Hand-over after the visit to a specialist maker of camera drones that sells through dealers.

They need a folding H-frame camera quadcopter, 450 mm between diagonal rotors, for owners who carry it to the site in a case and film with a small action camera. They plan 1,000 a year.

**Flight.** It takes off at up to 2.8 kg, and at that mass full thrust must be at least 1.5 times the weight. Ready to fly it should weigh no more than 2.2 kg, and hover for 20 minutes on the pack that the dealers stock: 14.8 V, 6,000 mAh, 150 × 46 × 38 mm, 570 g.

**Camera.** The camera measures 59 × 41 × 21 mm, 29 mm over the lens, weighs 75 g and has its own cell. It must stay level through 40° of bank either way, and look from straight down to 25° above the horizon.

**Navigation.** The satellite receiver with compass is a puck 47 mm across and 11 mm high. It must sit at least 100 mm from any motor wire.

**Carrying.** Folded, with propellers and camera still on, it goes into a case of 400 × 300 × 290 mm inside. Opening and folding are done by hand without tools, and an open arm must not let go under its motor's torque.

**Use.** Dry weather, 0 to 40 °C, from grass and gravel. Owners land hard: it should bear a drop of 10 cm at 2.8 kg. Dealers want to change a broken arm or leg with hexagon keys, without soldering.

The maker has a general light-engineering shop with saws, lathes, mills, routers, printers and an assembly bench. Its usual suppliers cover castings, pressings, sheet metal, mouldings, springs, rubber, textiles, circuit boards and plating.

The designer's answer:

**What the brief asks in numbers**

At 2.8 kg the craft weighs 27.5 N, so the rotors together must lift 41 N. A 10 cm drop brings 2.8 × 9.81 × 0.1 = 2.7 J into the legs. The case decides how the arms fold.

**1. Four rotors with lift in hand**

Each 10 × 4.7 inch propeller lifts 12 N for 0.2 N m, which is the rated torque of a 700 rpm/V outrunner. Its peak is 0.28 N m. Four lift 48 N, or 1.75 times the weight. Front neighbours stand 317 mm apart, which leaves 63 mm between the tips; 12 inch propellers would leave 12 mm. Two 4 × 9 × 4 bearings carry each shaft.

**2. Arms that fold side by side**

The front arms swing back 115° and the rear ones forward 122°, and both come to lie along a 50 mm spine. On one common line they would overlap by 86 mm. Moving the pivots apart by that much would make the folded craft about 440 mm long, too long for the case. So the rear pivots stand further out, at x 68 against 40.5. The 27 mm wide motor plates then pass with 0.5 mm between them and 2 mm to the spine. An error of 0.1 mm at each shut clip grows to 0.6 mm there, so the rear pivots must move further out. The price is that the owner must first turn the propellers nearly in line with the arms.

**3. A lock with no loose piece**

A pull pin would be lost in the grass, and a clamping screw needs a tool. Instead, a moulded clip stops the tube at each end of its swing, and the clip's sprung lower jaw snaps over it.

- The clip stands 35 mm from the pivot. Thrust on the front arm presses its upper jaw against the upper plate with 12 × 130 / 35 = 45 N, and the root presses down with 33 N.
- The jaw tapers from 3.3 mm at its root to 1.8 mm under the tube, and moves 1.6 mm as the tube passes the lip.
- I estimate that it holds 0.6 N m without friction, twice the motor's peak, and lets go at 1.4 N m, or 11 N at the front motor.
- Each rotor turns the way its arm folds, so its drag presses the arm onto the stop and leaves the lip only the braking torque. The other way round, the motor's peak of 0.28 N m would push every arm toward folding, and warm, damp nylon may hold only 0.35. So the clockwise motors, with their left-hand nuts, stand front right and rear left, and the flight controller is set to match.

**4. Wires through the pivot**

The arm is a 16 × 14 mm tube. Two sleeve halves grip its root, and the tube turns on a 4.94 mm bush, which is screwed to both plates. The motor's three wires run inside the tube, pass beside the bush and leave in a loop that takes up the fold. They end in a keyed plug small enough to pass through the tube, so an arm comes off, and its tube can be changed, without soldering.

**5. Phenolic laminate for plates, tubes and rods**

It has about half of aluminium's density, insulates under the electronics and lets radio signals pass. In flight it is strong enough: 12 N × 95 mm on the tube's 166 mm³ is 7 MPa, against roughly 100. Its weakness is stiffness, about 7 GPa. Carbon-epoxy (3K) in the same sections stays open as the remedy, except for the legs, which are glass-epoxy (see 8).

Two 1.5 mm plates stand 22 mm apart: the tube's 16, and 3 above and below it. A single thick plate would have to take the arms' bending alone; a pair takes it as opposed forces.

**6. The pack balances the camera**

A 38 mm pack does not fit between the plates. Under the middle it would leave the 230 g of gimbal and camera, some 125 mm ahead, to pull the centre of mass 15 mm forward. Strapped 45 mm behind the middle, the pack almost cancels that (570 × 45 against 230 × 125), and sliding it does the rest. Its plate hangs 16 mm under the frame, clear of the 13 mm deep rear leg yoke and its screw heads.

**7. A camera that needs little torque**

Two small brushless motors drive roll and pitch directly. Geared servos would add backlash to the picture. The roll axis lies 5.3 mm beside the middle, through the centre of mass of what it carries. An error of 1 mm on 0.15 kg then asks for only 0.0015 N m, against 0.025 rated. The axis hangs 51.5 mm under the damped plate, because the camera's far corner rises about 50 mm at full roll. Four rubber dampers carry the gimbal, and slack ties through the rear pair catch it if a damper pulls out. Leads cross the roll joint along its axis, where they only twist.

**8. Legs that can be changed one by one**

Each pair of 6 × 4 mm legs is clamped between the halves of a nylon yoke, and each skid between the halves of two tees. Bonded joints would save screws, but one broken leg would then cost the whole landing gear. The legs splay 31°, which sets the skids 248 mm apart.

A phenolic leg would give about 1 N/mm, so in a 10 cm drop each foot would see some 45 N; 45 × 82 mm / 17 mm³ is 217 MPa, twice what the laminate bears. The legs are therefore pultruded glass-epoxy, of 40 GPa.

**9. A mast for the compass**

The puck stands 118 mm above the upper plate. Its mast folds on a pin and lies down on the deck. A conical sleeve nut on an M8 thread screws down over the hinge and locks it. A bare hinge with a thumbscrew would leave the pin's play in the mast.

**10. Supply**

The motors draw 4 × 21 = 84 A at their peak, through a 90 A connector and a board laid out for 90 A, to four 30 A controllers. No fuse lies in this path, since its opening would drop the craft.

**Making**

- **Plates:** routed; the frame plates' inner curves have radii of 0.85 mm or more, for a 1.5 mm cutter.
- **Tubes and rods:** sawn, and the arm tubes drilled in a jig.
- **Clips, sleeves, clamps, yokes, tees:** moulded in PA6-GF30 with 1° of draft. With 8,000 clips a year, tools make sense. Sleeve, yoke and tee halves each fit their own copy, so one cavity serves both sides.
- **Posts, bushes, nuts, mast fittings:** turned in 6061-T6; the mast foot's fork is milled.
- **Hanger, roll arm, camera tray:** laser-cut and bent in 5052-H32. The camera strap is cut from 6 mm 6061-T6.
- **Bought:** motors, propellers, controllers, dampers, connectors, screws.

**Assembly and service**

1. Press the nuts into the lower plate; fit posts, power board, socket, controllers, webs and receiver.
2. Build each arm aside, with its wires drawn through before the bush and the sleeve's screw go in.
3. Lay in the arms, plug them in, and close the body with the upper plate and its clips.
4. Fit the flight controller, deck and mast, and point the puck to the nose.
5. Add legs, skids and the battery plate.
6. Build the gimbal on the bench; it goes on by two screws and a nut.
7. Strap on the pack, balance, and fit the propellers last.

An arm comes off by its plug and two pivot screws, a leg by its clamping screws once the skid is off.

**Check against the brief**

- **450 mm diagonal:** met, 450.
- **Thrust 1.5 times 2.8 kg:** met by calculation, 1.75.
- **2.2 kg ready to fly:** met, 1.95 kg estimated.
- **20 minutes:** not shown; an estimated 210 W for 20 minutes takes 70 of the pack's 89 Wh, and only some 71 should be drawn. To be flown, also at 0 °C; above 213 W the craft must lose weight.
- **Camera angles:** bank met, 45° against 40°, with stops at 47° and the controller working 2° inside them. Pitch missed: with stops 92° down and 32° up, the camera covers its range in hover only. A craft tilted more than 5° nose-down cannot look 25° up, and one tilted nose-up cannot look straight down. Both pitch stops must move out by the tilt at which owners film; the buyer has to name it, and the camera's clearance has to be checked.
- **Puck 100 mm from motor wires:** met, over 120.
- **Case:** met; of 400 × 300 × 290 it takes 362 × 268 × 261 folded, over aerials, skid foam and propeller nuts.
- **Folding by hand, and arms that hold:** to be tested, also with the rotors braked hard. Their drag presses the arms onto the stops, and the lips have only the braking torque to hold. But warm, damp nylon may hold only 0.35 N m, and a lost arm drops the craft. If one lets go, the clips' lips must be deeper than 1.2 mm.
- **Dry weather, 0 to 40 °C:** motors and boards are unsealed, which dry use allows; the clips' hold at 40 °C is to be tested.
- **Grass and gravel:** at full roll the camera keeps 55 mm off the ground (105 − 50); the buyer has to say how tall the grass is.
- **Arm or leg changed without soldering:** met, by a plug and screws with hexagon sockets.
- **10 cm drop:** met by calculation for the legs in a level landing, to be tested for the yoke and the clips. Each foot sees some 96 N, and 96 × 82 / 17 is 463 MPa, against roughly 700 for the glass-epoxy. Standing at 2.8 kg a leg sees 33 MPa. The yoke sees about 85 MPa, against roughly 110 for damp PA6-GF30, and has to be drop-tested damp. A foot that lands first takes more, and above 124 N (96 × 110 / 85) the yoke breaks: that load has to be worked out, and the yoke deepened to suit. The clips' lower jaws have to be drop-tested too, since a front arm's jolt puts some 61 N on its jaw (0.12 × 137 m/s² × 130 / 35).

One more weak spot: with 24 N/mm at the motor and 0.12 kg there, a front arm bends at about 70 Hz, while hover turns the rotors at roughly 90 Hz. Vibration has to be tested. Carbon-epoxy should cure this. The legs stay glass-epoxy: in carbon, ten times as stiff as phenolic, they would see some 600 MPa, about all that a 3K weave bears, and load the yoke harder in a drop.

The model that follows has neither the wider pitch stops, nor the rear pivots further out, nor carbon-epoxy. I hold back its release for the pitch stops and the other open points above.

design.py (build123d, millimetres) builds the pieces and their assembly, and ends with product, the parts list, where each made piece names the folder of its shop programs. Its other words: bodies: what moves as one, the first standing still; joins: how the copies of a body hold; joints: a tree, each at 0 in the pose drawn; after: joints that move first; holds_by: the pair that keeps a setting, or hand, or load; stops: copies that meet at the end of a range; followers: pushed along until they touch; cables: drawn only; order: each copy with the way it comes from, and how far; show: about six seconds of the product at work; comes_out: pulls right out; limbs: a latch, tab or flap that bends as part of its piece; yearly: how many are made in a year; spec: the ratings, loads, sizes and flows of such a product; drives: what moves each axis; tools: tool points with their payload; balances: it walks, flies, swims or balances. Part 1 of 3:

FILE: design.py
"""Folding 450 mm H-frame camera quadcopter. The nose points to -y."""

import math

from build123d import *


# ---------------------------------------------------------------- sizes
CARBON_GRADE = "3K carbon-epoxy"
LAMINATE = "phenolic laminate"
PLATE_T = 1.5
GAP = 22  # between the two frame plates
ARM_Z = 188  # arm tubes' axes above the floor
FLOOR_Z, ROOF_Z = ARM_Z - GAP / 2, ARM_Z + GAP / 2  # the plates' inner faces
BELLY_Z, TOP_Z = FLOOR_Z - PLATE_T, ROOF_Z + PLATE_T  # their outer faces
M2_CLEAR, M25_CLEAR, M3_CLEAR = 2.2, 2.7, 3.2
PILOT = 2  # for 2.5 mm thread-forming screws
DRAFT, PIN_DRAFT = 1, 0.6
GLUE_PLAY = 0.1
PIN_D, PIN_L = 2, 10  # ISO 8752 spring pins in drilled holes: the mast's hinge and the gimbal's stops

# Arms: pivot, heading when open, heading when folded, pivot to rotor
FRONT_PIVOT, FRONT_OPEN, FRONT_SHUT, FRONT_L = (40.5, -103), -25, 90, 130
REAR_PIVOT, REAR_OPEN, REAR_SHUT, REAR_L = (68, 102), 32, -90, 109
TUBE_D, TUBE_WALL, TUBE_TAIL = 16, 1, 8
PIVOT_D, PIVOT_PLAY = 5, 0.06
SLEEVE_FROM, SLEEVE_TO, SLEEVE_W, SLEEVE_H, SLEEVE_BEVEL = -9.5, 26, 23, GAP - 0.4, 6
SLEEVE_BOLT, SLEEVE_POCKET, SPLIT = 19, 2.5, 0.4
GUARD_BORE, GUARD_T, GUARD_FLARE = 13, 1.3, 0.6  # lip that keeps the leads off the tube's cut end
CLIP_AT, CLIP_W, CLIP_BACK, CLIP_NOSE = 35, 13, 22.5, 7
CLIP_SCREWS = (10, 19)  # from the tube's axis; from below only the far one, behind the jaw's root
CLIP_EYE_AT, CLIP_EYE_R, CLIP_HEEL, CLIP_STOP = 13.2, 3.6, 16, 2.5  # the eye at the jaw's root, where the jaw leaves the plate, and how far the stop reaches below the tube's axis
CLIP_JAW_TIP, CLIP_JAW, CLIP_JAW_ROOT = 1, 1.8, 3.55  # the sprung jaw's thickness at its tip, under the tube and at its root
CLIP_LIP, CLIP_PRESS, CLIP_FLANK, CLIP_CREST = 1.2, 0.4, 35, 0.6  # the lip's undercut and preload, its flanks' angle and its crest's radius
CLIP_LIP_AT = math.sqrt((TUBE_D / 2 + CLIP_CREST) ** 2 - (TUBE_D / 2 + CLIP_CREST - CLIP_LIP) ** 2)
CLAMP_W, CLAMP_T = 27, 5
CLAMP_ALONG, CLAMP_ACROSS = 23.5, 11  # the four screws about the rotor
MOTOR_PLATE_L = 2 * CLAMP_ALONG + CLAMP_T

# Frame plates
SPINE_W, TIP_AT, TIP_NOSE = 50, 40, 10
NOSE_EDGE = [(0, -127.5), (31, -123.5)]
NOSE_FLANK = [(50, -80), (50, -65), (SPINE_W / 2, -51)]
TAIL_FRONT = REAR_PIVOT[1] - TIP_AT
TAIL_FLANK = [(SPINE_W / 2, TAIL_FRONT), (75.5, TAIL_FRONT), (75.5, 77)]
NOTCH_Y = 112.5
TAIL_EDGE = [(42.5, NOTCH_Y), (29, NOTCH_Y), (15.5, 130.5), (0, 130.5)]
CORNER_R = 1.1
OPEN_SLOT, OPEN_SLOT_AT, OPEN_SLOT_OFF = (21, 9), 18, 1.5
SHUT_SLOT_FROM, SHUT_SLOT_TO, SHUT_SLOT_W, SHUT_SLOT_POINT = 12, 29, 6, 5
CHEVRON_Y, CHEVRON_PITCH, CHEVRON_W, CHEVRON_HALF, CHEVRON_DROP = -114, 8.5, 5, 23, 13.5
POST_D, POSTS = 6, [(22, -116.5), (29.5, 102)]
MAST_Y, SPARE_MAST_Y, MAST_SLOT, MAST_BOLT_R = 113.5, 68, (8.5, 11), 11
WINDOW_Y, WINDOW_X, WINDOW = 39, 7.5, (10, 20)
SPINE_WINDOW_YS, SPINE_WINDOW = (18, -18), (20, 10)  # the second in the lower plate only
SIDE_SLOT_X, SIDE_SLOT_YS, SIDE_SLOT = 22.5, (-42, 8), (14, 1.8)
SIGNAL_WINDOW_Y, SIGNAL_WINDOW = -29, (26, 12)
NOSE_WINDOW_Y, NOSE_WINDOW = -97, (24, 18)
NOSE_SLOT_X, NOSE_SLOT, NOSE_HOLE_Y = 21.5, (9, 5), -111
WEB_X, WEB_PLAY, WEB_TAB, WEB_RELIEF = 35, 0.2, (96.5, 106), 0.8
WEB_FRONT, WEB_NECK, WEB_SKIRT, WEB_DROP = 80, 101, (97, 143), 42

# Deck
DECK_GAP, DECK_FRONT, DECK_REAR, DECK_W, DECK_STEP = 10, -55, 63, 40, 40
DECK_POSTS = [(17.5, -49.5), (17.5, 57.5)]
RUNG_Y, RUNG_PITCH, RUNGS, RUNG_W, RUNG_LS = -35.5, 8.7, 11, 2.8, (28, 25)
DECK_Z = TOP_Z + DECK_GAP

# Rotors: 3110 outrunners with 10 x 4.7 inch propellers
MOTOR_D, MOTOR_FOOT_D, MOTOR_BASE_H, BELL_H, BELL_TOP, MOTOR_H = 37.5, 33, 7, 22, 27, 30
STATOR_D, STACK, STACK_Z, TEETH, MAGNETS = 31, 10, 10, 12, 14
MOTOR_SHAFT, BEARING_D, BEARING_W, BEARING_ZS = 4, 9, 4, (1.4, 17)  # 684 bearings
MOTOR_HOLES = [(12.5, 45), (9.5, 135), (12.5, 225), (9.5, 315)]  # 19 x 25 pattern: radius, angle
STUD_D, STUD_L, HUB_D, HUB_H = 6, 17, 15, 7
SPINNER_D, SPINNER_H, SPINNER_TIP, SPINNER_THREAD, TOMMY_D, TOMMY_Z = 16, 23, 3, 12, 2.5, 18.5
BLADE = [(5, 4.5, -4.5, 14, 4.6), (14, 6, -4.5, 28, 3.8), (28, 11, -7.5, 28, 2.6), (45, 15.5, -11.5, 23, 2.1), (62, 16.5, -13.5, 19, 1.9),
         (80, 15.5, -13, 16, 1.7), (98, 13, -11, 14, 1.4), (113, 9.5, -8.5, 12, 1.1), (123, 6, -5, 11, 0.8), (127, 2.5, -2, 11, 0.5)]  # radius, leading edge, trailing edge, pitch angle, thickness
CONING = 1  # degrees that the blades rise
PROP_ANGLES = (45, -50, -50, 44)

# Landing gear
ROD_D, ROD_WALL = 6, 1
SKID_X, SKID_L, LEG_Y, SPLAY = 124, 340, 69.5, 31
FOAM_D, FOAM_L, FOAM_RINGS, RING_D, RING_T = 20, 14, 3, 17, 1
SKID_Z = FOAM_D / 2
TEE_D, TEE_H, TEE_FLOOR, TEE_BAR, TEE_MOUTH = 10, 20, 5, (11, 22), 3  # the leg's sleeve, the skid's sleeve and the gap under the skid
TEE_SCREW, TEE_BOSS = 6.3, 6  # the screws lie so far from both tubes' axes
CAP_D, CAP_H, CAP_DEEP = 9, 7, 4
YOKE_H, YOKE_W, YOKE_WEB, YOKE_RIM = 13, 10, 5, 3  # its two halves make an I-beam
YOKE_SCREW_X, YOKE_RELIEF = 12, (17.5, 3)  # the relief clears the head of a clip's screw
YOKE_SOCKET_D, YOKE_SOCKET, YOKE_GUSSET, LEG_LEAD = 12, (6, 9, 34), 32, 0.5  # along the leg from the lower plate: the socket's end, floor and mouth, and the gusset's toe
YOKE_EARS, YOKE_EAR_D = [(29.5, 6.3), (20, -6.3)], 7.6  # the clamping screws, along and off the leg
PLATE_NUT_D, PLATE_NUT_H, PLATE_NUT_HOLE = 5.5, 1.5, 4.2  # M3 broaching nut for laminates
LEG_SPAN = (BELLY_Z - SKID_Z) / math.cos(math.radians(SPLAY))
LEG_TOP_X = SKID_X - LEG_SPAN * math.sin(math.radians(SPLAY))
LEG_L = LEG_SPAN - TEE_FLOOR - YOKE_SOCKET[1]

# Mast
FOOT_D, FOOT_T = 28, 3
FORK_D, FORK_H, FORK_SHOULDER = 12, 15, 15  # the fork under the cone, and the diameter of the cone's seat
HINGE_H, FORK_W, FORK_FLOOR = 12, 6.1, 8.3
KNUCKLE_D, KNUCKLE_TOE, KNUCKLE_NECK, KNUCKLE_TOP, KNUCKLE_ROD = 6, 3, 7, 16, 10  # below and above its pin: toe, neck and top; the rod's socket
LOCK_THREAD, LOCK_PITCH = 8, 1.25
CONE_D, CONE_H, CONE_TIP, CONE_GAP = 21, 31, 7, 2
CONE_SKIRT, CONE_THREAD, CONE_DRILL, CONE_BORE, CONE_LIFT = (FORK_D + 0.2, 10.5), 25, 27, 4.2, 13.5
MAST_D, MAST_L = 4, 85
SEAT_D, SEAT_NECK, SEAT_H, SEAT_RIM, SEAT_ROD = 30, 8, 24, 2, 10
SEAT_SCREW_Z = 6
PUCK_D, PUCK_H, TAPE_T = 47, 11, 1
HINGE_Z = TOP_Z + HINGE_H
CONE_Z = TOP_Z + FOOT_T + CONE_GAP
MAST_Z = HINGE_Z + KNUCKLE_TOP - KNUCKLE_ROD
SEAT_Z = MAST_Z + MAST_L - SEAT_ROD
PUCK_Z = SEAT_Z + SEAT_H + TAPE_T
FERRITE, FERRITE_Z, FERRITE_X, TIE_Z = (11, 11, 16), CONE_Z + CONE_H + CONE_LIFT, 7.5, 278
GPS_LEAD_D = 3

# Gimbal
PITCH_Y, PITCH_Z, CAMERA_TILT = -142, 105, 25
ROLL_X = 5.3  # the roll axis runs through the centre of mass of camera, pitch motor and links
ROLL_END, PITCH_UP, PITCH_DOWN = 47, 32, 92  # the end stops, 2 degrees outside the controller's ranges
STOP_R, HUB_STOP_ANGLE, HUB_STOP_AT, HUB_STOP_DEEP = 9.5, 60, 2.5, 5  # the stop pins' circle, and the pin in the hub
DAMPER_X, DAMPER_YS, DAMPER_D, DAMPER_H, DAMPER_NECK, DAMPER_FLANGE = 21.5, (-143, -103), 17.5, 11, 9, (14, 2)
MOUNT_DROP, MOUNT_SCREWS = 5, [(0, -119), (16, -87), (-16, -87)]
MOUNT_Z = BELLY_Z - MOUNT_DROP - PLATE_T
DAMPED_Z = MOUNT_Z - DAMPER_H - PLATE_T
LINK_T, LINK_R, LINK_W, PAD_D, HANGER_W = 2.5, 3, 10, 24, 12
GIMBAL_MOTOR_D, GIMBAL_MOTOR_L, CASE_BOLT_R = 22, 13, 9
OUTPUT_D, OUTPUT_L, OUTPUT_BOLT_R, OUTPUT_BORE = 12, 6, 3.75, 3
ROLL_Y, PITCH_X, ARM_CRANK = -105, 38.5, 17  # the motors' mounting faces; the cranked corner
ARM_X = PITCH_X - ROLL_X
HANGER_Y = ROLL_Y + OUTPUT_L
HANGER_SCREWS, HANGER_TOE = (-116, -125), -129
CAMERA, CAMERA_X, CAMERA_R = (59, 21, 41), -12.5, 3
LENS_D, LENS_L, LENS_AT = 23, 8, (1.5, 7)
TRAY_T, TRAY_R, TRAY_H, TRAY_NOSE, TRAY_CORNER = 2, 2, 32, 9, 6
TRAY_X = CAMERA_X + CAMERA[0] / 2
HUB_L, HUB_FLANGE = PITCH_X - OUTPUT_L - TRAY_X - TRAY_T, (17, 4)
STRAP_X, STRAP_W, STRAP_T, STRAP_LUG, STRAP_LUG_L, STRAP_PLAY = -14.5, 6, 2.5, 5, 10, 0.3
STRAP_BOLT = CAMERA[2] / 2 + STRAP_PLAY + STRAP_LUG / 2
CUSHION, CUSHION_GAP = (STRAP_W, 34, 3), 2  # foam under the strap, squeezed by a third

# Electrics
BATTERY, BATTERY_Y, PAD, PAD_R = (46, 150, 38), 45, (38, 22, 4), 3
BELT_YS, BELT_W, BELT_T = (0, 90), 16, 1.2
SHELF_W, SHELF_ENDS, SHELF_DROP, SHELF_POST_Y = 40, (-22, 112), 16, 105  # the battery's plate hangs under the rear yoke
SHELF_Z = BELLY_Z - SHELF_DROP - PLATE_T
BATTERY_TOP = SHELF_Z - PAD[2]
BOARD, BOARD_T, BOARD_HOLES, BOARD_LIFT = (44, 56), 1.6, 30.5, 4
BOARD_Z = FLOOR_Z + BOARD_LIFT
BOARD_PAD_Y, BOARD_BATTERY_X, BOARD_ESC_XS = 23.5, 4.5, (11.5, 17.5)
BOARD_SOCKET_X, BOARD_SOCKET_Y = 18.5, -6
ESC, ESC_X, ESC_Y = (15, 28, 6), 14.5, 46
XT90, XT90_Y, XT90_PINS, XT90_SCREWS = (10.2, 21), -47, 11, 14
CONTROLLER, CONTROLLER_Y = (33, 45, 7), 4
RECEIVER, RECEIVER_Y = (22, 14, 6), 101
AERIAL_BASE, AERIAL_Y, AERIAL_TUBE, AERIAL_SPREAD, AERIAL_DIP = (24, 8, 10), 122, (3, 1.6, 100), 45, 12
GIMBAL_BOARD, GIMBAL_BOARD_Y = (24, 26, 4), -121
IMU, IMU_X = (14, 2.5, 12), 2
PHASE_D, PHASE_PITCH, PHASE_SIDE = 2, 2.2, 4.4  # the motors' wires, and how far off the tube's axis they pass the pivot
MR30, MR30_PITCH, MR30_SOCKET, MR30_NOSE, MR30_GRIP, MR30_PAD = (12, 5.2), 3.5, 13, 7, 9, 3  # the motors' keyed plugs, which pass through the tubes
FRONT_SOCKET, REAR_SOCKET_Y = (11.5, -68), 80
BATTERY_LEAD_D, COAX_D = 5, 1.1
TIE_W, THIN_D = 2.5, 1.2
HANGER_TIE_Z, ARM_TIE_AT, DAMPER_TIE_SLACK = 142, 5.5, 3

ON_FLOOR = (Align.CENTER, Align.CENTER, Align.MIN)
HANGING = (Align.CENTER, Align.CENTER, Align.MAX)


def polar(radius, angle):
    return radius * math.cos(math.radians(angle)), radius * math.sin(math.radians(angle))


def both_sides(points):
    return [(side * x, y) for x, y in points for side in (1, -1)]


class Arm:
    """One folding arm: x runs out along the tube from the pivot, z is up."""

    def __init__(self, name, side, pivot, opened, shut, length):
        self.name, self.side, self.length = name, side, length
        self.pivot = (side * pivot[0], pivot[1])
        self.heading = 90 + side * (opened - 90)
        self.swing = abs(shut - opened)
        self.sense = side if shut > opened else -side  # +1 folds anticlockwise
        self.flat = Pos(*self.pivot) * Rot(0, 0, self.heading)
        self.flat_shut = self.flat * Rot(0, 0, self.sense * self.swing)
        self.place = Pos(0, 0, ARM_Z) * self.flat
        self.motor = self.place * Pos(length, 0, GAP / 2 + PLATE_T)
        self.open_clip = self.flat * Pos(CLIP_AT, 0) * Rot(0, 0, 180 if self.sense > 0 else 0)
        self.shut_clip = self.flat_shut * Pos(CLIP_AT, 0) * Rot(0, 0, 0 if self.sense > 0 else 180)

    def point(self, along, across=0, up=0):
        return tuple((self.place * Pos(along, across, up)).position)

    def way(self, along, across=0):
        return tuple(Vector(along, across, 0).rotate(Axis.Z, self.heading))


ARMS = [Arm("front left", 1, FRONT_PIVOT, FRONT_OPEN, FRONT_SHUT, FRONT_L), Arm("front right", -1, FRONT_PIVOT, FRONT_OPEN, FRONT_SHUT, FRONT_L),
        Arm("rear left", 1, REAR_PIVOT, REAR_OPEN, REAR_SHUT, REAR_L), Arm("rear right", -1, REAR_PIVOT, REAR_OPEN, REAR_SHUT, REAR_L)]
CLIPS = [a.open_clip for a in ARMS] + [a.shut_clip for a in ARMS]
CLIP_HOLES = [tuple((clip * Pos(0, y)).position)[:2] for clip in CLIPS for y in CLIP_SCREWS]
HEEL_HOLES = CLIP_HOLES[1::2]
CLAMP_HOLES = [(i * CLAMP_ALONG, j * CLAMP_ACROSS) for i in (-1, 1) for j in (-1, 1)]
YOKE_HOLES = both_sides([(YOKE_SCREW_X, -LEG_Y), (YOKE_SCREW_X, LEG_Y)])
BOARD_SCREWS = both_sides([(BOARD_HOLES / 2, -BOARD_HOLES / 2), (BOARD_HOLES / 2, BOARD_HOLES / 2)])
SHELF_POSTS = BOARD_SCREWS + both_sides([(BOARD_HOLES / 2, SHELF_POST_Y)])
XT90_HOLES = [(0, XT90_Y - XT90_SCREWS), (0, XT90_Y + XT90_SCREWS)]
MAST_HOLES = [polar(MAST_BOLT_R, a) for a in (45, 135, 225, 315)]
DAMPERS = both_sides([(DAMPER_X, y) for y in DAMPER_YS])
CASE_HOLES = [polar(CASE_BOLT_R, a) for a in (45, 135, 225, 315)]
OUTPUT_HOLES = [polar(OUTPUT_BOLT_R, a) for a in (0, 120, 240)]
POST_REACH, PIN_REACH = (math.degrees(math.asin(width / STOP_R)) for width in ((HANGER_W + PIN_D) / 2, PIN_D))  # how far off the hanger, and off the hub's pin, a stop pin touches
STOP_HOLES = [[polar(STOP_R, 90 + side * (ROLL_END + POST_REACH)) for side in (1, -1)],
              [polar(STOP_R, HUB_STOP_ANGLE + PITCH_DOWN + PIN_REACH), polar(STOP_R, HUB_STOP_ANGLE - PITCH_UP - PIN_REACH)]]


# ---------------------------------------------------------------- routed plates
def frame_outline():
    """The H that both frame plates share, with the pivots' and posts' holes and the windows."""
    front, rear = ARMS[0], ARMS[2]
    half = [*NOSE_EDGE, front.point(TIP_AT, -CLIP_BACK)[:2], front.point(TIP_AT, TIP_NOSE)[:2], *NOSE_FLANK,
            *TAIL_FLANK, rear.point(TIP_AT, -TIP_NOSE)[:2], rear.point(TIP_AT, CLIP_BACK)[:2], *TAIL_EDGE]
    flank = [(SHUT_SLOT_FROM + SHUT_SLOT_POINT, SHUT_SLOT_W / 2), (SHUT_SLOT_TO, SHUT_SLOT_W / 2)]
    with BuildSketch() as pointed:
        Polygon(*flank[::-1], (SHUT_SLOT_FROM, 0), *[(x, -y) for x, y in flank], align=None)
        fillet(pointed.vertices(), CORNER_R)
    with BuildSketch() as sketch:
        Polygon(*half[:-1], *[(-x, y) for x, y in half[-2:0:-1]], align=None)
        fillet(sketch.vertices(), CORNER_R)
        with Locations(*[a.flat * Pos(OPEN_SLOT_AT, a.sense * OPEN_SLOT_OFF) for a in ARMS]):
            RectangleRounded(*OPEN_SLOT, CORNER_R, mode=Mode.SUBTRACT)
        with Locations(*[a.flat_shut for a in ARMS]):
            add(pointed.sketch, mode=Mode.SUBTRACT)
        with Locations(*[a.pivot for a in ARMS]):
            Circle(M25_CLEAR / 2, mode=Mode.SUBTRACT)
        with Locations(*both_sides(POSTS)):
            Circle(M3_CLEAR / 2, mode=Mode.SUBTRACT)
        with Locations(*both_sides([(WINDOW_X, WINDOW_Y)])):
            RectangleRounded(*WINDOW, 2, mode=Mode.SUBTRACT)
        with Locations((0, SPINE_WINDOW_YS[0])):
            RectangleRounded(*SPINE_WINDOW, 2, mode=Mode.SUBTRACT)
    return sketch.sketch


def make_upper_plate():
    chevron = [(0, 0), (CHEVRON_HALF, CHEVRON_DROP), (CHEVRON_HALF, CHEVRON_DROP + CHEVRON_W), (0, CHEVRON_W), (-CHEVRON_HALF, CHEVRON_DROP + CHEVRON_W), (-CHEVRON_HALF, CHEVRON_DROP)]
    with BuildSketch() as vent:
        Polygon(*chevron, align=None)
        fillet(vent.vertices(), CORNER_R)
    with BuildPart() as plate:
        with BuildSketch():
            add(frame_outline())
            with Locations(*[(0, CHEVRON_Y + k * CHEVRON_PITCH) for k in range(3)]):
                add(vent.sketch, mode=Mode.SUBTRACT)
            with Locations((0, MAST_Y), (0, SPARE_MAST_Y)):
                Circle(M3_CLEAR / 2, mode=Mode.SUBTRACT)
                with PolarLocations(sum(MAST_SLOT) / 2, 4, 45):
                    SlotCenterToCenter(MAST_SLOT[1] - MAST_SLOT[0], M25_CLEAR, mode=Mode.SUBTRACT)
            with Locations(*CLIP_HOLES):
                Circle(M25_CLEAR / 2, mode=Mode.SUBTRACT)
            with Locations(*both_sides(DECK_POSTS)):
                Circle(M3_CLEAR / 2, mode=Mode.SUBTRACT)
            with Locations(*both_sides([(SIDE_SLOT_X, y) for y in SIDE_SLOT_YS])):
                SlotOverall(*SIDE_SLOT, rotation=90, mode=Mode.SUBTRACT)
            with Locations(*both_sides([(WEB_X, sum(WEB_TAB) / 2)])):
                SlotCenterToCenter(WEB_TAB[1] - WEB_TAB[0], PLATE_T + WEB_PLAY, rotation=90, mode=Mode.SUBTRACT)
            with Locations((0, SIGNAL_WINDOW_Y)):
                RectangleRounded(*SIGNAL_WINDOW, 2, mode=Mode.SUBTRACT)
        extrude(amount=PLATE_T)
    return plate.part


def make_lower_plate():
    with BuildPart() as plate:
        with BuildSketch():
            add(frame_outline())
            with Locations((0, NOSE_WINDOW_Y)):
                RectangleRounded(*NOSE_WINDOW, 2, mode=Mode.SUBTRACT)
            with Locations(*both_sides([(NOSE_SLOT_X, NOSE_WINDOW_Y)])):
                SlotOverall(*NOSE_SLOT, rotation=90, mode=Mode.SUBTRACT)
            with Locations((0, SPINE_WINDOW_YS[1])):
                RectangleRounded(*SPINE_WINDOW, 2, mode=Mode.SUBTRACT)
            with Locations((0, NOSE_HOLE_Y), MOUNT_SCREWS[0]):
                Circle(M3_CLEAR / 2, mode=Mode.SUBTRACT)
            with Locations(*SHELF_POSTS):
                Circle(M3_CLEAR / 2, mode=Mode.SUBTRACT)
            with Locations(*YOKE_HOLES, *MOUNT_SCREWS[1:]):
                Circle(PLATE_NUT_HOLE / 2, mode=Mode.SUBTRACT)
            with Locations(*HEEL_HOLES, *XT90_HOLES):
                Circle(M25_CLEAR / 2, mode=Mode.SUBTRACT)
            with Locations((0, XT90_Y)):  # panel cut-out of an XT90 socket
                RectangleRounded(XT90[0] + 0.4, XT90[1] + 0.4, CORNER_R, mode=Mode.SUBTRACT)
            with Locations(*both_sides([(WEB_X, NOTCH_Y)])):  # open slots that the webs slide into
                SlotCenterToCenter(2 * (NOTCH_Y - WEB_NECK), PLATE_T + WEB_PLAY, rotation=90, mode=Mode.SUBTRACT)
        extrude(amount=PLATE_T)
    return plate.part


def make_deck():
    half = [(DECK_W / 2 + 1, DECK_FRONT), (DECK_W / 2 + 1, DECK_FRONT + 11), (DECK_W / 2, DECK_FRONT + 14), (DECK_W / 2, DECK_STEP), (SPINE_W / 2, DECK_STEP + 4), (SPINE_W / 2, DECK_REAR)]
    with BuildPart() as deck:
        with BuildSketch() as sketch:
            Polygon(*half, *[(-x, y) for x, y in half[::-1]], align=None)
            fillet(sketch.vertices(), CORNER_R)
            for k in range(RUNGS):
                with Locations((0, RUNG_Y + k * RUNG_PITCH)):
                    SlotOverall(RUNG_LS[k % 2], RUNG_W, mode=Mode.SUBTRACT)
            with Locations(*both_sides([(DECK_W / 2, DECK_STEP + 9)])):
                SlotOverall(9, 2.4, rotation=90, mode=Mode.SUBTRACT)
            with Locations(*both_sides(DECK_POSTS)):
                Circle(M3_CLEAR / 2, mode=Mode.SUBTRACT)
        extrude(amount=PLATE_T)
    return deck.part


def make_battery_plate():
    """The straps draw the pack against this plate's pads, clear of the yoke and the board."""
    front, rear = SHELF_ENDS
    with BuildPart() as plate:
        with BuildSketch():
            with Locations((0, (front + rear) / 2)):
                RectangleRounded(SHELF_W, rear - front, 4)
            with Locations((0, sum(BELT_YS) / 2 + 3)):
                RectangleRounded(SHELF_W - 22, 50, 5, mode=Mode.SUBTRACT)
            with Locations(*SHELF_POSTS):
                Circle(M3_CLEAR / 2, mode=Mode.SUBTRACT)
        extrude(amount=PLATE_T)
    return plate.part


def make_web():
    """Upright between the tail's plates, with a skirt that guards the battery. x runs aft, y up from the lower plate's top."""
    under = -PLATE_T - WEB_PLAY
    with BuildPart() as web:
        with BuildSketch() as sketch:
            Polygon((WEB_SKIRT[0], under - WEB_DROP + 12), (WEB_SKIRT[0] + 12, under - WEB_DROP), (WEB_SKIRT[1], under - WEB_DROP), (WEB_SKIRT[1], under), (NOTCH_Y, under), (NOTCH_Y, GAP), (WEB_TAB[1], GAP),
                    (WEB_TAB[1], GAP + PLATE_T), (WEB_TAB[0], GAP + PLATE_T), (WEB_TAB[0], GAP), (WEB_FRONT, GAP), (WEB_FRONT, 0), (WEB_NECK, 0), (WEB_NECK, under), (WEB_SKIRT[0], under), align=None)
            fillet(sketch.vertices().group_by(Axis.Y)[0], 3)
            fillet(sketch.vertices().filter_by_position(Axis.X, WEB_NECK - 0.1, WEB_NECK + 0.1), WEB_RELIEF)
            with Locations((WEB_TAB[0] - 0.6, GAP + 0.2), (WEB_TAB[1] + 0.6, GAP + 0.2)):  # reliefs at the tab's roots
                Circle(WEB_RELIEF, mode=Mode.SUBTRACT)
            with Locations((sum(WEB_SKIRT) / 2 + 2, under - WEB_DROP / 2)):
                with GridLocations(1, 11, 1, 3):
                    SlotOverall(26, 6, mode=Mode.SUBTRACT)
        extrude(amount=PLATE_T)
    return web.part


def make_motor_plate():
    x, y, waist = MOTOR_PLATE_L / 2, CLAMP_W / 2, 1.5
    quarter = [(x - 1, 0), (x - 1, 6.5), (x, 8.5), (x, y), (9, y), (4, y - waist), (0, y - waist)]
    half = quarter[1:-1] + [(-u, v) for u, v in quarter[-2:0:-1]]
    with BuildPart() as plate:
        with BuildSketch() as sketch:
            Polygon(*half, *[(-u, -v) for u, v in half], align=None)
            fillet(sketch.vertices(), CLAMP_T / 2)
            Circle(4.5, mode=Mode.SUBTRACT)
            for radius, angle in MOTOR_HOLES:  # slots for 19 x 25 and 16 x 19 motors
                travel = 3 if radius > 10 else 1.5
                with Locations(polar(radius - travel / 2, angle)):
                    SlotCenterToCenter(travel, M3_CLEAR, rotation=angle, mode=Mode.SUBTRACT)
            with GridLocations(29, 1, 2, 1):
                SlotOverall(8, 3, mode=Mode.SUBTRACT)
            with GridLocations(31, 11, 2, 2):
                SlotOverall(5.5, 3, mode=Mode.SUBTRACT)
            with Locations(*CLAMP_HOLES):
                Circle(M25_CLEAR / 2, mode=Mode.SUBTRACT)
        extrude(amount=PLATE_T)
    return plate.part


def damper_cross():
    """An X whose four ends take the dampers."""
    front, rear = DAMPER_YS
    with BuildSketch() as sketch:
        with Locations((0, (front + rear) / 2)):
            for side in (1, -1):
                SlotCenterToCenter(math.hypot(2 * DAMPER_X, rear - front), DAMPER_D, rotation=side * math.degrees(math.atan2(rear - front, 2 * DAMPER_X)))
        fillet(sketch.vertices().filter_by_position(Axis.X, -0.1, 0.1) + sketch.vertices().filter_by_position(Axis.Y, (front + rear) / 2 - 0.1, (front + rear) / 2 + 0.1), 5)
    return sketch.sketch


def make_gimbal_mount():
    with BuildPart() as plate:
        with BuildSketch() as sketch:
            add(damper_cross())
            with Locations((0, DAMPER_YS[1] + 6)):  # tongue for the rear screws
                RectangleRounded(2 * MOUNT_SCREWS[1][0] + 9, 2 * (MOUNT_SCREWS[1][1] - DAMPER_YS[1]) - 3, 4.5)
            fillet([v for v in sketch.vertices() if abs(v.Y - DAMPER_YS[1] - DAMPER_D / 2) < 0.5 and abs(v.X) < DAMPER_X], CORNER_R)
            with Locations(*DAMPERS):
                Circle(DAMPER_NECK / 2, mode=Mode.SUBTRACT)
            with Locations(*MOUNT_SCREWS):
                Circle(M3_CLEAR / 2, mode=Mode.SUBTRACT)
            with Locations((0, NOSE_WINDOW_Y)):  # cable way
                RectangleRounded(16, 16, 3, mode=Mode.SUBTRACT)
        extrude(amount=PLATE_T)
    return plate.part


def make_damped_plate():
    with BuildPart() as plate:
        with BuildSketch():
            add(damper_cross())
            with Locations(*DAMPERS):
                Circle(DAMPER_NECK / 2, mode=Mode.SUBTRACT)
            with Locations(*[(ROLL_X, y) for y in HANGER_SCREWS]):
                Circle(M25_CLEAR / 2, mode=Mode.SUBTRACT)
        extrude(amount=PLATE_T)
    return plate.part


# ---------------------------------------------------------------- tubes
def arm_tube(length):
    with BuildPart() as tube:
        with BuildSketch(Plane.YZ.offset(-TUBE_TAIL)):
            Circle(TUBE_D / 2)
            Circle(TUBE_D / 2 - TUBE_WALL, mode=Mode.SUBTRACT)
        extrude(amount=TUBE_TAIL + length + MOTOR_PLATE_L / 2)
        Cylinder(PIVOT_D / 2, 2 * TUBE_D, mode=Mode.SUBTRACT)
        with Locations((SLEEVE_BOLT, 0)):
            Cylinder(M25_CLEAR / 2, 2 * TUBE_D, rotation=(90, 0, 0), mode=Mode.SUBTRACT)
    return tube.part


def make_front_tube():
    return arm_tube(FRONT_L)


def make_rear_tube():
    return arm_tube(REAR_L)


def sleeve_of(d, bore, length):
    with BuildPart() as sleeve:
        with BuildSketch():
            Circle(d / 2)
            if bore:
                Circle(bore / 2, mode=Mode.SUBTRACT)
        extrude(amount=length)
    return sleeve.part


def make_leg():
    return sleeve_of(ROD_D, ROD_D - 2 * ROD_WALL, LEG_L)


def make_skid():
    return sleeve_of(ROD_D, ROD_D - 2 * ROD_WALL, SKID_L)


def make_mast():
    return sleeve_of(MAST_D, 0, MAST_L)


def make_skid_foam():
    return sleeve_of(FOAM_D, ROD_D, FOAM_L)


def make_skid_ring():
    return sleeve_of(RING_D, ROD_D + GLUE_PLAY, RING_T)


# ---------------------------------------------------------------- mouldings
def cored_hole(d, depth):
    """What a core pin leaves: d wide at its end on z = 0, and opening upward."""
    with BuildPart() as pin:
        Cone(d / 2, d / 2 + depth * math.tan(math.radians(PIN_DRAFT)), depth, align=ON_FLOOR)
    return pin.part


def clip_mouth():
    """The room between a clip's jaws, across the tube: a plain upper jaw with a lead-in, the stop, the eye, and the lower jaw with its lip."""
    r, out, slope = TUBE_D / 2, -CLIP_NOSE - 1, math.tan(math.radians(CLIP_FLANK))
    ridge = CLIP_LIP + CLIP_PRESS + CLIP_CREST * (math.hypot(1, slope) - 1)
    eye = Vector(CLIP_EYE_AT, CLIP_JAW_ROOT + CLIP_EYE_R - GAP / 2)
    root, brow = (eye + Vector(polar(CLIP_EYE_R, angle)) for angle in (-87, 112))
    stop, foot = (math.sqrt(r * r - CLIP_STOP ** 2), -CLIP_STOP), ridge / slope - CLIP_LIP_AT
    with BuildSketch(Plane.YZ) as mouth:
        with BuildLine():
            Polyline((0, r), (-CLIP_LIP_AT - 0.8, r), (out, r + 1.2), (out, ridge - r + (out + CLIP_LIP_AT) * slope), (-CLIP_LIP_AT, ridge - r), (foot, -r), (1.5, -r), root)
            ThreePointArc(root, eye + Vector(CLIP_EYE_R, 0), brow)
            Line(brow, stop)
            ThreePointArc(stop, (r, 0), (0, r))
        make_face()
        fillet(mouth.vertices().filter_by_position(Axis.X, -CLIP_LIP_AT - 0.1, -CLIP_LIP_AT + 0.1), CLIP_CREST)
        fillet(mouth.vertices().filter_by_position(Axis.X, foot - 0.1, foot + 0.1), 3)
        fillet(mouth.vertices().sort_by_distance(stop)[0], 0.5)
    return mouth.sketch


def make_arm_clip():
    """Stops the tube and snaps over it. The upper jaw bears the thrust against the plate; the lower one stands clear and springs 1.6 at 1.1% of strain.
    Without any friction its lip holds 0.6 N m, twice the motor's peak; with friction it lets go at 1.4 N m, about 11 N on the motor."""
    with BuildPart() as clip:
        with BuildSketch() as plan:
            with Locations((0, (CLIP_BACK - CLIP_NOSE) / 2)):
                Rectangle(CLIP_W, CLIP_BACK + CLIP_NOSE)
            fillet(plan.vertices().group_by(Axis.Y)[-1], 1.2)
        extrude(amount=GAP / 2, taper=DRAFT)
        with Locations((0, CLIP_SCREWS[1])):
            add(cored_hole(PILOT, GAP / 2), mode=Mode.SUBTRACT)
        mirror(about=Plane.XY)
        with BuildSketch(Plane.XY.offset(GAP / 2)):  # cored out between the screws
            with Locations((0, sum(CLIP_SCREWS) / 2)):
                RectangleRounded(CLIP_W - 4.4, 4, 1)
        extrude(amount=2.2 - GAP / 2, taper=DRAFT, mode=Mode.SUBTRACT)
        with Locations((0, CLIP_SCREWS[0], GAP / 2 - 8)):
            add(cored_hole(PILOT, 8), mode=Mode.SUBTRACT)
        with BuildSketch(Plane.YZ):  # room for the jaw's stroke
            r, out = TUBE_D / 2, -CLIP_NOSE - 1
            Polygon((CLIP_HEEL, -GAP / 2), (0, -r - CLIP_JAW), (1.2 - CLIP_NOSE, -r - CLIP_JAW_TIP), (0.8 - CLIP_NOSE, 1 - r), (out, 1 - r), (out, -GAP), (CLIP_HEEL, -GAP), align=None)
        extrude(amount=CLIP_W, both=True, mode=Mode.SUBTRACT)
        extrude(clip_mouth(), amount=CLIP_W, both=True, mode=Mode.SUBTRACT)
    return clip.part


def sleeve_bore():
    """The tube's seat and, behind it, the flared way out for the leads."""
    lip = SLEEVE_FROM + GUARD_T
    with BuildPart() as bore:
        with BuildSketch():
            Polygon((SLEEVE_FROM - 1, 0), (2 * SLEEVE_TO, 0), (2 * SLEEVE_TO, TUBE_D / 2), (lip, TUBE_D / 2), (lip - 0.1, GUARD_BORE / 2), (SLEEVE_FROM + GUARD_FLARE, GUARD_BORE / 2),
                    (SLEEVE_FROM - 1, GUARD_BORE / 2 + GUARD_FLARE + 1), align=None)
        revolve(axis=Axis.X)
    return bore.part


def make_root_sleeve():
    """Half of the sleeve round a tube's root; two of them bear on the plates."""
    with BuildPart() as half:
        with BuildSketch(Plane.XZ.offset(-SPLIT / 2)):
            with Locations(((SLEEVE_FROM + SLEEVE_TO) / 2, 0)):
                Rectangle(SLEEVE_TO - SLEEVE_FROM, SLEEVE_H)
        extrude(amount=(SPLIT - SLEEVE_W) / 2, taper=DRAFT)
        chamfer(half.edges().group_by(Axis.Y)[-1].filter_by(Axis.X), SLEEVE_BEVEL)
        add(sleeve_bore(), mode=Mode.SUBTRACT)
        Cylinder(PIVOT_D / 2 + 0.1, 2 * SLEEVE_H, mode=Mode.SUBTRACT)
        with BuildSketch(Plane.XZ.offset(-SLEEVE_W / 2)):  # takes the screw's head or the nut
            with Locations((SLEEVE_BOLT, 0)):
                RegularPolygon(2.6, 6, major_radius=False)
        extrude(amount=SLEEVE_POCKET, mode=Mode.SUBTRACT)
        with Locations((SLEEVE_BOLT, 0)):
            Cylinder(M25_CLEAR / 2, 2 * SLEEVE_W, rotation=(90, 0, 0), mode=Mode.SUBTRACT)
    return half.part


def clamp_half(hole):
    with BuildPart() as half:
        with BuildSketch(Plane.XY.offset(SPLIT / 2)):
            RectangleRounded(CLAMP_T, CLAMP_W, 1)
        extrude(amount=(GAP - SPLIT) / 2, taper=DRAFT)
        Cylinder(TUBE_D / 2, 2 * CLAMP_T, rotation=(0, 90, 0), mode=Mode.SUBTRACT)
        with Locations((0, CLAMP_ACROSS), (0, -CLAMP_ACROSS)):
            add(cored_hole(hole, GAP / 2), mode=Mode.SUBTRACT)
    return half.part


def make_clamp_saddle():
    return clamp_half(M25_CLEAR)


def make_clamp_cap():
    return clamp_half(PILOT)


def leg_plane(along):
    """Square to the leg on the +x side, so far down it from the yoke's top face. Its x points outward, its z down the leg."""
    down = Vector(math.sin(math.radians(SPLAY)), 0, -math.cos(math.radians(SPLAY)))
    return Plane(Vector(LEG_TOP_X, 0, 0) + down * along, x_dir=(-down.Z, 0, down.X), z_dir=down)


def beside_leg(along, out):
    point = leg_plane(along).from_local_coords((out, 0, 0))
    return point.X, point.Z


def yoke_seats(beyond=1):
    """The room of both legs, each with its lead-in, and of the screws that hold the yoke under the plate."""
    (_, floor, mouth), r = YOKE_SOCKET, ROD_D / 2
    with BuildPart() as seats:
        with Locations(leg_plane(floor)):
            Cylinder(r, mouth - floor + beyond, align=ON_FLOOR)
        with Locations(leg_plane(mouth)):
            Cone(r, r + LEG_LEAD, LEG_LEAD, align=HANGING)
        with Locations((YOKE_SCREW_X, 0, -YOKE_H / 2)):
            Cylinder(M3_CLEAR / 2, YOKE_H + 2 * beyond)
        mirror(about=Plane.YZ)
    return seats.part


def make_leg_yoke():
    """Half of the beam that clamps a pair of legs under the lower plate; each half's screws draw on the other's pilot holes. In a 10 cm drop at the take-off mass it sees about 85 MPa."""
    (end, _, mouth), (step_x, step), r = YOKE_SOCKET, YOKE_RELIEF, YOKE_SOCKET_D / 2
    ears, thick = [beside_leg(*ear) for ear in YOKE_EARS], (YOKE_W - SPLIT) / 2
    outline = [(-1, 0), (-1, -YOKE_H), (step_x, -YOKE_H), beside_leg(YOKE_GUSSET, -3), beside_leg(YOKE_GUSSET, 0), beside_leg(end + 2, 3), (LEG_TOP_X + 3, -step), (step_x + 1.3, -step), (step_x - 0.7, 0)]
    neck = [(step_x + 1, -step - YOKE_RIM - 1), (step_x + 1, YOKE_RIM - YOKE_H + 0.5), beside_leg(end + 8.5, -r - 1.8), beside_leg(end + 8.5, -r - 0.1), beside_leg(end - 1.5, -r - 0.1)]
    with BuildPart() as half:
        with BuildSketch(Plane.XZ.offset(-SPLIT / 2)) as blade:
            Polygon(*outline, align=None)
            fillet(blade.vertices().sort_by_distance((step_x, -YOKE_H))[0], 7)
            fillet(blade.vertices().sort_by_distance((step_x + 1.3, -step))[0], 4)
        extrude(amount=-thick, taper=DRAFT)
        with BuildSketch(Plane.XZ.offset(-SPLIT / 2)):
            with Locations(*ears):
                Circle(YOKE_EAR_D / 2)
        extrude(amount=-thick, taper=DRAFT)
        with BuildSketch(Plane.XZ.offset(-YOKE_W / 2)) as pockets:
            Polygon(*neck, align=None)
            with Locations((0, -YOKE_H / 2)):
                Rectangle(2 * (YOKE_SCREW_X - 5), YOKE_H - 2 * YOKE_RIM)
            fillet(pockets.vertices(), 0.8)
        extrude(amount=(YOKE_W - YOKE_WEB) / 2, taper=DRAFT, mode=Mode.SUBTRACT)
        with BuildPart(leg_plane(end)) as socket:
            Cylinder(r, mouth - end, align=ON_FLOOR)
            fillet(socket.edges().filter_by(GeomType.CIRCLE).sort_by(Axis.Z)[-1], 4)
            chamfer(socket.edges().filter_by(GeomType.CIRCLE).sort_by(Axis.Z)[0], 1)
        split(bisect_by=Plane.XZ.offset(-SPLIT / 2), keep=Keep.BOTTOM)
        split(bisect_by=Plane.YZ)
        mirror(about=Plane.YZ)
        add(yoke_seats(), mode=Mode.SUBTRACT)
        for side, d in ((1, M25_CLEAR), (-1, PILOT)):
            with Locations(*[Plane((side * x, 0, z), z_dir=(0, 1, 0)) for x, z in ears]):
                add(cored_hole(d, YOKE_W), mode=Mode.SUBTRACT)
    return half.part


def tee_seats():
    """The seats of the leg and the skid, and the gap under the skid."""
    with BuildPart() as seats:
        Cylinder(ROD_D / 2, 4 * TEE_BAR[1], rotation=(90, 0, 0))
        Box(TEE_MOUTH, 4 * TEE_BAR[1], TEE_D, align=HANGING)
        with Locations((0, 0, TEE_FLOOR)):
            Cylinder(ROD_D / 2, 3 * TEE_H, align=ON_FLOOR)
    return seats.part


def make_skid_tee():
    """Half of the clamp between a leg and its skid; each half's screw draws on the other's pilot hole. z runs up the leg, y along the skid."""
    bar_d, bar_l = TEE_BAR
    with BuildPart() as half:
        Cylinder(bar_d / 2, bar_l, rotation=(90, 0, 0))
        Cylinder(TEE_D / 2, TEE_H, align=ON_FLOOR)
        with BuildSketch(Plane.YZ):
            with Locations((0, TEE_SCREW / 2 + TEE_BOSS / 4)):
                RectangleRounded(2 * TEE_SCREW + TEE_BOSS, TEE_SCREW + TEE_BOSS / 2, TEE_BOSS / 2)
        extrude(amount=TEE_D / 2 - 1.2, taper=DRAFT)
        with BuildSketch(Plane.YZ):
            with Locations(*both_sides([(TEE_SCREW, TEE_SCREW)])):
                Circle(TEE_BOSS / 2 - 0.3)
        extrude(amount=TEE_D / 2, taper=DRAFT)
        with BuildSketch(Plane.YZ.offset(SPLIT / 2)):
            Rectangle(bar_l, 2 * TEE_H)
        extrude(amount=bar_d, taper=DRAFT, mode=Mode.INTERSECT)
        add(tee_seats(), mode=Mode.SUBTRACT)
        for side, d in ((1, M25_CLEAR), (-1, PILOT)):
            with Locations(Plane((0, side * TEE_SCREW, TEE_SCREW), z_dir=(1, 0, 0))):
                add(cored_hole(d, TEE_D), mode=Mode.SUBTRACT)
    return half.part


def make_skid_cap():
    with BuildPart() as cap:
        with BuildSketch():
            Circle(CAP_D / 2)
        extrude(amount=CAP_H, taper=3)
        fillet(cap.edges().sort_by(Axis.Z)[-1], 3)
        Cylinder((ROD_D + GLUE_PLAY) / 2, CAP_DEEP, align=ON_FLOOR, mode=Mode.SUBTRACT)
    return cap.part


# ---------------------------------------------------------------- turned pieces
EDGE = 0.3  # lead-in at every end


def tapped_post(d, length, thread, depth):
    """A round post, tapped from both ends; without a depth, right through."""
    with BuildPart() as post:
        Cylinder(d / 2, length, align=ON_FLOOR)
        chamfer(post.edges().filter_by(GeomType.CIRCLE), EDGE)
        Cylinder(thread / 2, depth or length, align=ON_FLOOR, mode=Mode.SUBTRACT)
        if depth:
            Cylinder(TAP_DRILLS[thread] / 2, length, align=ON_FLOOR, mode=Mode.SUBTRACT)
            with Locations((0, 0, length)):
                Cylinder(thread / 2, depth, align=HANGING, mode=Mode.SUBTRACT)
    return post.part


TAP_DRILLS = {2: 1.6, 2.5: 2.05, 3: 2.5, 6: 5, 8: 6.8}
POST_THREAD, SHELF_THREAD = 7, 7.5


def make_frame_post():
    return tapped_post(POST_D, GAP, 3, POST_THREAD)


def make_deck_post():
    return tapped_post(POST_D, DECK_GAP, 3, None)


def make_battery_post():
    return tapped_post(POST_D, SHELF_DROP, 3, SHELF_THREAD)


def make_pivot_bush():
    return tapped_post(PIVOT_D - PIVOT_PLAY, GAP, 2.5, POST_THREAD)


SPINNER_SIDE, SPINNER_DRILL = 6, 14


def make_prop_nut():
    with BuildPart() as nut:
        with BuildSketch(Plane.XZ):
            with BuildLine():
                Polyline((SPINNER_TIP / 2, SPINNER_H), (0, SPINNER_H), (0, 0), (SPINNER_D / 2 - EDGE, 0), (SPINNER_D / 2, EDGE), (SPINNER_D / 2, SPINNER_SIDE))
                TangentArc((SPINNER_D / 2, SPINNER_SIDE), (SPINNER_TIP / 2, SPINNER_H), tangent=(0, 1))
            make_face()
        revolve(axis=Axis.Z)
        Cylinder(STUD_D / 2, SPINNER_THREAD, align=ON_FLOOR, mode=Mode.SUBTRACT)
        Cylinder(TAP_DRILLS[STUD_D] / 2, SPINNER_DRILL, align=ON_FLOOR, mode=Mode.SUBTRACT)
        with Locations((0, 0, TOMMY_Z)):  # for a tommy bar
            Cylinder(TOMMY_D / 2, SPINNER_D, rotation=(0, 90, 0), mode=Mode.SUBTRACT)
    return nut.part


def make_left_hand_prop_nut():
    """For the clockwise rotors, so that the propeller's drag tightens it."""
    return make_prop_nut()


FORK_LEAD = 0.6


def make_mast_foot():
    """A flange, the cone's seat and a fork, in which the knuckle's pin fixes the mast's heading."""
    with BuildPart() as foot:
        Cylinder(FOOT_D / 2, FOOT_T, align=ON_FLOOR)
        chamfer(foot.edges().sort_by(Axis.Z)[-1], EDGE)
        Cylinder(FORK_SHOULDER / 2, FOOT_T + CONE_GAP, align=ON_FLOOR)
        Cylinder(FORK_D / 2, FORK_H, align=ON_FLOOR)
        chamfer(foot.edges().sort_by(Axis.Z)[-1], FORK_LEAD)
        with Locations(*MAST_HOLES):
            Cylinder(M25_CLEAR / 2, FOOT_T, align=ON_FLOOR, mode=Mode.SUBTRACT)
        with Locations((0, 0, FORK_FLOOR)):
            Box(FORK_W, FOOT_D, FORK_H, align=ON_FLOOR, mode=Mode.SUBTRACT)
        with Locations((0, 0, HINGE_H)):
            Cylinder(PIN_D / 2, FOOT_D, rotation=(0, 90, 0), mode=Mode.SUBTRACT)
    return foot.part


KNUCKLE_CHAMFER, KNUCKLE_EYE = 1.5, PIN_D + 0.1
KNUCKLE_L, KNUCKLE_RUN_OUT = KNUCKLE_TOE + KNUCKLE_TOP, (LOCK_THREAD - KNUCKLE_D) / 2


def make_mast_knuckle():
    """The mast's threaded root, which folds in the fork."""
    r, neck, out = KNUCKLE_D / 2, KNUCKLE_TOE + KNUCKLE_NECK, KNUCKLE_RUN_OUT
    with BuildPart() as knuckle:
        with BuildSketch(Plane.XZ):
            Polygon((0, 0), (r - KNUCKLE_CHAMFER, 0), (r, KNUCKLE_CHAMFER), (r, neck), (r + out, neck + out), (r + out, KNUCKLE_L - out), (r, KNUCKLE_L), (0, KNUCKLE_L), align=None)
        revolve(axis=Axis.Z)
        with Locations((0, 0, KNUCKLE_L)):
            Cylinder((MAST_D + GLUE_PLAY) / 2, KNUCKLE_ROD, align=HANGING, mode=Mode.SUBTRACT)
        with Locations((0, 0, KNUCKLE_TOE)):
            Cylinder(KNUCKLE_EYE / 2, FOOT_D, rotation=(0, 90, 0), mode=Mode.SUBTRACT)
    return knuckle.part


CONE_SIDE, DRILL_POINT = 6, math.tan(math.radians(31))

def make_mast_cone():
    """A sleeve nut: screwed down the knuckle, over the fork and onto its seat, it locks the mast upright. Undone and slid up, it lets the mast lie down."""
    skirt, depth = CONE_SKIRT
    with BuildPart() as cone:
        with BuildSketch(Plane.XZ):
            with BuildLine():
                Polyline((CONE_TIP / 2, CONE_H), (0, CONE_H), (0, 0), (CONE_D / 2 - 1, 0), (CONE_D / 2, 1), (CONE_D / 2, CONE_SIDE))
                TangentArc((CONE_D / 2, CONE_SIDE), (CONE_TIP / 2, CONE_H), tangent=(0, 1))
            make_face()
        revolve(axis=Axis.Z)
        Cylinder(skirt / 2, depth, align=ON_FLOOR, mode=Mode.SUBTRACT)
        with Locations((0, 0, depth)):
            Cone(skirt / 2, 0, skirt / 2 * DRILL_POINT, align=ON_FLOOR, mode=Mode.SUBTRACT)
        Cylinder(LOCK_THREAD / 2, CONE_THREAD, align=ON_FLOOR, mode=Mode.SUBTRACT)
        Cylinder(TAP_DRILLS[LOCK_THREAD] / 2, CONE_DRILL, align=ON_FLOOR, mode=Mode.SUBTRACT)
        with Locations((0, 0, CONE_DRILL)):
            Cone(TAP_DRILLS[LOCK_THREAD] / 2, 0, TAP_DRILLS[LOCK_THREAD] / 2 * DRILL_POINT, align=ON_FLOOR, mode=Mode.SUBTRACT)
        Cylinder(CONE_BORE / 2, CONE_H, align=ON_FLOOR, mode=Mode.SUBTRACT)
    return cone.part


SEAT_STEM = 3


def make_antenna_seat():
    """It is turned until the antenna's arrow points to the nose, and locked by a set screw."""
    with BuildPart() as seat:
        with BuildSketch(Plane.XZ):
            with BuildLine():
                Polyline((SEAT_D / 2, SEAT_H - SEAT_RIM), (SEAT_D / 2, SEAT_H), (0, SEAT_H), (0, 0), (SEAT_NECK / 2 - EDGE, 0), (SEAT_NECK / 2, EDGE), (SEAT_NECK / 2, SEAT_STEM))
                TangentArc((SEAT_NECK / 2, SEAT_STEM), (SEAT_D / 2, SEAT_H - SEAT_RIM), tangent=(0, 1))
            make_face()
        revolve(axis=Axis.Z)
        Cylinder((MAST_D + GLUE_PLAY) / 2, SEAT_ROD, align=ON_FLOOR, mode=Mode.SUBTRACT)
        with Locations(Plane((0, 0, SEAT_SCREW_Z), z_dir=(0, 1, 0))):
            Cylinder(2.5 / 2, SEAT_NECK, align=ON_FLOOR, mode=Mode.SUBTRACT)
    return seat.part


HUB_STOP = Plane((*polar(OUTPUT_D / 2 - HUB_STOP_DEEP, HUB_STOP_ANGLE), HUB_L - HUB_STOP_AT), x_dir=(0, 0, 1), z_dir=(*polar(1, HUB_STOP_ANGLE), 0))


def make_pitch_hub():
    with BuildPart() as hub:
        Cylinder(HUB_FLANGE[0] / 2, HUB_FLANGE[1], align=ON_FLOOR)
        Cylinder(OUTPUT_D / 2, HUB_L, align=ON_FLOOR)
        chamfer(hub.edges().filter_by(GeomType.CIRCLE).group_by(Axis.Z)[-1], EDGE)
        with Locations(*OUTPUT_HOLES):
            Cylinder(M2_CLEAR / 2, HUB_L, align=ON_FLOOR, mode=Mode.SUBTRACT)
        with Locations(HUB_STOP):
            Cylinder(PIN_D / 2, PIN_L, align=ON_FLOOR, mode=Mode.SUBTRACT)
    return hub.part


# ---------------------------------------------------------------- gimbal links
def bent_strip(corners, thickness, radius):
    """The section of a sheet that is bent along these corners of its outer face; it turns left at each."""
    with BuildLine() as outer:
        FilletPolyline(*corners, radius=radius + thickness)
    with BuildSketch() as strip:
        with BuildLine():
            offset(outer.wire(), thickness, side=Side.LEFT)
        make_face()
    return strip.sketch


def make_hanger():
    """Carries the roll axis under the damped plate. Origin: the roll motor's output face."""
    top, toe = DAMPED_Z - PITCH_Z, HANGER_TOE - HANGER_Y
    with BuildPart() as hanger:
        with BuildSketch(Plane.YZ):
            add(bent_strip([(LINK_T, 0), (LINK_T, top), (toe, top)], LINK_T, LINK_R))
        extrude(amount=HANGER_W / 2, both=True)
        with BuildSketch(Plane.XZ):
            Circle(OUTPUT_D / 2 + 1.5)
        extrude(amount=-LINK_T)
        with BuildSketch(Plane.XZ):
            with Locations(*OUTPUT_HOLES):
                Circle(M2_CLEAR / 2)
        extrude(amount=-LINK_T, mode=Mode.SUBTRACT)
        with Locations(*[(0, y - HANGER_Y, top) for y in HANGER_SCREWS]):
            Cylinder(2.5 / 2, LINK_T, align=HANGING, mode=Mode.SUBTRACT)
    return hanger.part


ARM_SLOT, PAD_BORE = (7, 3.5), OUTPUT_D + 0.6
ARM_PADS = [Plane.XZ.offset(-LINK_T), Plane((ARM_X - LINK_T, PITCH_Y - ROLL_Y, 0), x_dir=(0, 1, 0), z_dir=(1, 0, 0))]
ARM_CORNERS = [(ARM_X, PITCH_Y - ROLL_Y), (ARM_X, LINK_T - ARM_CRANK), (ARM_X - ARM_CRANK, LINK_T), (0, LINK_T)]
ARM_STOPS = [pad * Pos(x, y, LINK_T) for pad, holes in zip(ARM_PADS, STOP_HOLES) for x, y in holes]


def make_roll_arm():
    """Cranked link that carries both gimbal motors. Origin: the roll motor's mounting face."""
    with BuildPart() as arm:
        extrude(bent_strip(ARM_CORNERS, LINK_T, LINK_R), amount=LINK_W / 2, both=True)
        with BuildSketch(*ARM_PADS):
            Circle(PAD_D / 2)
        extrude(amount=LINK_T)
        with BuildSketch(*ARM_PADS):
            Circle(PAD_BORE / 2)
            with Locations(*CASE_HOLES):
                Circle(M2_CLEAR / 2)
        extrude(amount=LINK_T, mode=Mode.SUBTRACT)
        with Locations(*ARM_STOPS):
            Cylinder(PIN_D / 2, LINK_T, align=HANGING, mode=Mode.SUBTRACT)
        with BuildSketch(Plane((ARM_X - ARM_CRANK / 2, LINK_T - ARM_CRANK / 2, 0), x_dir=(1, -1, 0), z_dir=(-1, -1, 0))):
            SlotOverall(*ARM_SLOT)
        extrude(amount=LINK_T, mode=Mode.SUBTRACT)
    return arm.part


TRAY_CSK = 4.5


def make_camera_tray():
    """Backs the camera and turns with the pitch motor. Origin: on the pitch axis, in the craft's middle plane."""
    back, side = CAMERA[1] / 2, TRAY_X + TRAY_T
    with BuildPart() as tray:
        extrude(bent_strip([(side, -TRAY_NOSE), (side, back + TRAY_T), (STRAP_X - STRAP_W / 2, back + TRAY_T)], TRAY_T, TRAY_R), amount=TRAY_H / 2, both=True)
        fillet(tray.edges().filter_by(Axis.X).group_by(Axis.Y)[0], TRAY_CORNER)
        with BuildSketch(Plane.XZ.offset(-back)):
            with Locations((STRAP_X, 0)):
                SlotCenterToCenter(2 * STRAP_BOLT, STRAP_W, rotation=90)
                with GridLocations(1, 2 * STRAP_BOLT, 1, 2):
                    Circle(M2_CLEAR / 2, mode=Mode.SUBTRACT)
        extrude(amount=-TRAY_T)
        with Locations(Plane((TRAY_X, 0, 0), x_dir=(0, -1, 0), z_dir=(-1, 0, 0))):
            with Locations(*[(-x, y) for x, y in OUTPUT_HOLES]):
                CounterSinkHole(M2_CLEAR / 2, TRAY_CSK / 2, TRAY_T, 90)
    return tray.part


STRAP_THREAD, STRAP_DRILL = 5.5, 7


def make_camera_strap():
    """Seats on the tray and presses the camera onto it through a cushion. x runs from the camera's middle to its back, y up."""
    front, back, high = -CAMERA[1] / 2 - CUSHION_GAP, CAMERA[1] / 2, CAMERA[2] / 2 + STRAP_PLAY
    half = [(front - STRAP_T, high + STRAP_T), (back - STRAP_LUG_L - 3, high + STRAP_T), (back - STRAP_LUG_L, high + STRAP_LUG), (back, high + STRAP_LUG), (back, high), (front, high)]
    with BuildPart() as strap:
        with BuildSketch() as sketch:
            Polygon(*half[::-1], *[(x, -y) for x, y in half], align=None)
            fillet(sketch.vertices().filter_by_position(Axis.X, front - 0.1, front + 0.1), 1.6)
            fillet(sketch.vertices().filter_by_position(Axis.X, front - STRAP_T - 0.1, front - STRAP_T + 0.1), 3)
            fillet(sketch.vertices().filter_by_position(Axis.X, back - STRAP_LUG_L - 4, back - STRAP_LUG_L + 1), 2)
        extrude(amount=STRAP_W)
        with Locations(*[Plane((back, side * STRAP_BOLT, STRAP_W / 2), z_dir=(-1, 0, 0)) for side in (1, -1)]):
            Cylinder(2 / 2, STRAP_THREAD, align=ON_FLOOR, mode=Mode.SUBTRACT)
            Cylinder(TAP_DRILLS[2] / 2, STRAP_DRILL, align=ON_FLOOR, mode=Mode.SUBTRACT)
    return strap.part


# ---------------------------------------------------------------- power board and pads
def make_power_board():
    with BuildPart() as board:
        with BuildSketch():
            RectangleRounded(*BOARD, 3)
            with Locations(*BOARD_SCREWS):
                Circle(M3_CLEAR / 2, mode=Mode.SUBTRACT)
        extrude(amount=BOARD_T)
    return board.part


def rounded_block(size, radius):
    with BuildPart() as block:
        with BuildSketch():
            RectangleRounded(size[0], size[1], radius)
        extrude(amount=size[2])
    return block.part


def make_battery_pad():
    return rounded_block(PAD, PAD_R)


# ---------------------------------------------------------------- bought units
def make_motor_base():
    with BuildPart() as base:
        with BuildSketch(Plane.XZ):
            Polygon((BEARING_D / 2, 0), (MOTOR_FOOT_D / 2, 0), (MOTOR_FOOT_D / 2, 1), (MOTOR_D / 2, 4.5), (MOTOR_D / 2, MOTOR_BASE_H), (MOTOR_D / 2 - 1.5, MOTOR_BASE_H), (MOTOR_D / 2 - 3, 5), (6, 5), (6, BEARING_ZS[1] + BEARING_W),
                    (BEARING_D / 2, BEARING_ZS[1] + BEARING_W), (BEARING_D / 2, BEARING_ZS[1]), (3.9, BEARING_ZS[1]), (3.9, BEARING_ZS[0] + BEARING_W), (BEARING_D / 2, BEARING_ZS[0] + BEARING_W), align=None)
        revolve(axis=Axis.Z)
        with Locations(*[polar(*hole) for hole in MOTOR_HOLES]):
            Cylinder(3 / 2, 5, align=ON_FLOOR, mode=Mode.SUBTRACT)
        with BuildSketch():  # cooling air
            with PolarLocations(11.5, 4):
                SlotOverall(8, 4.5, rotation=90)
        extrude(amount=5, mode=Mode.SUBTRACT)
    return base.part
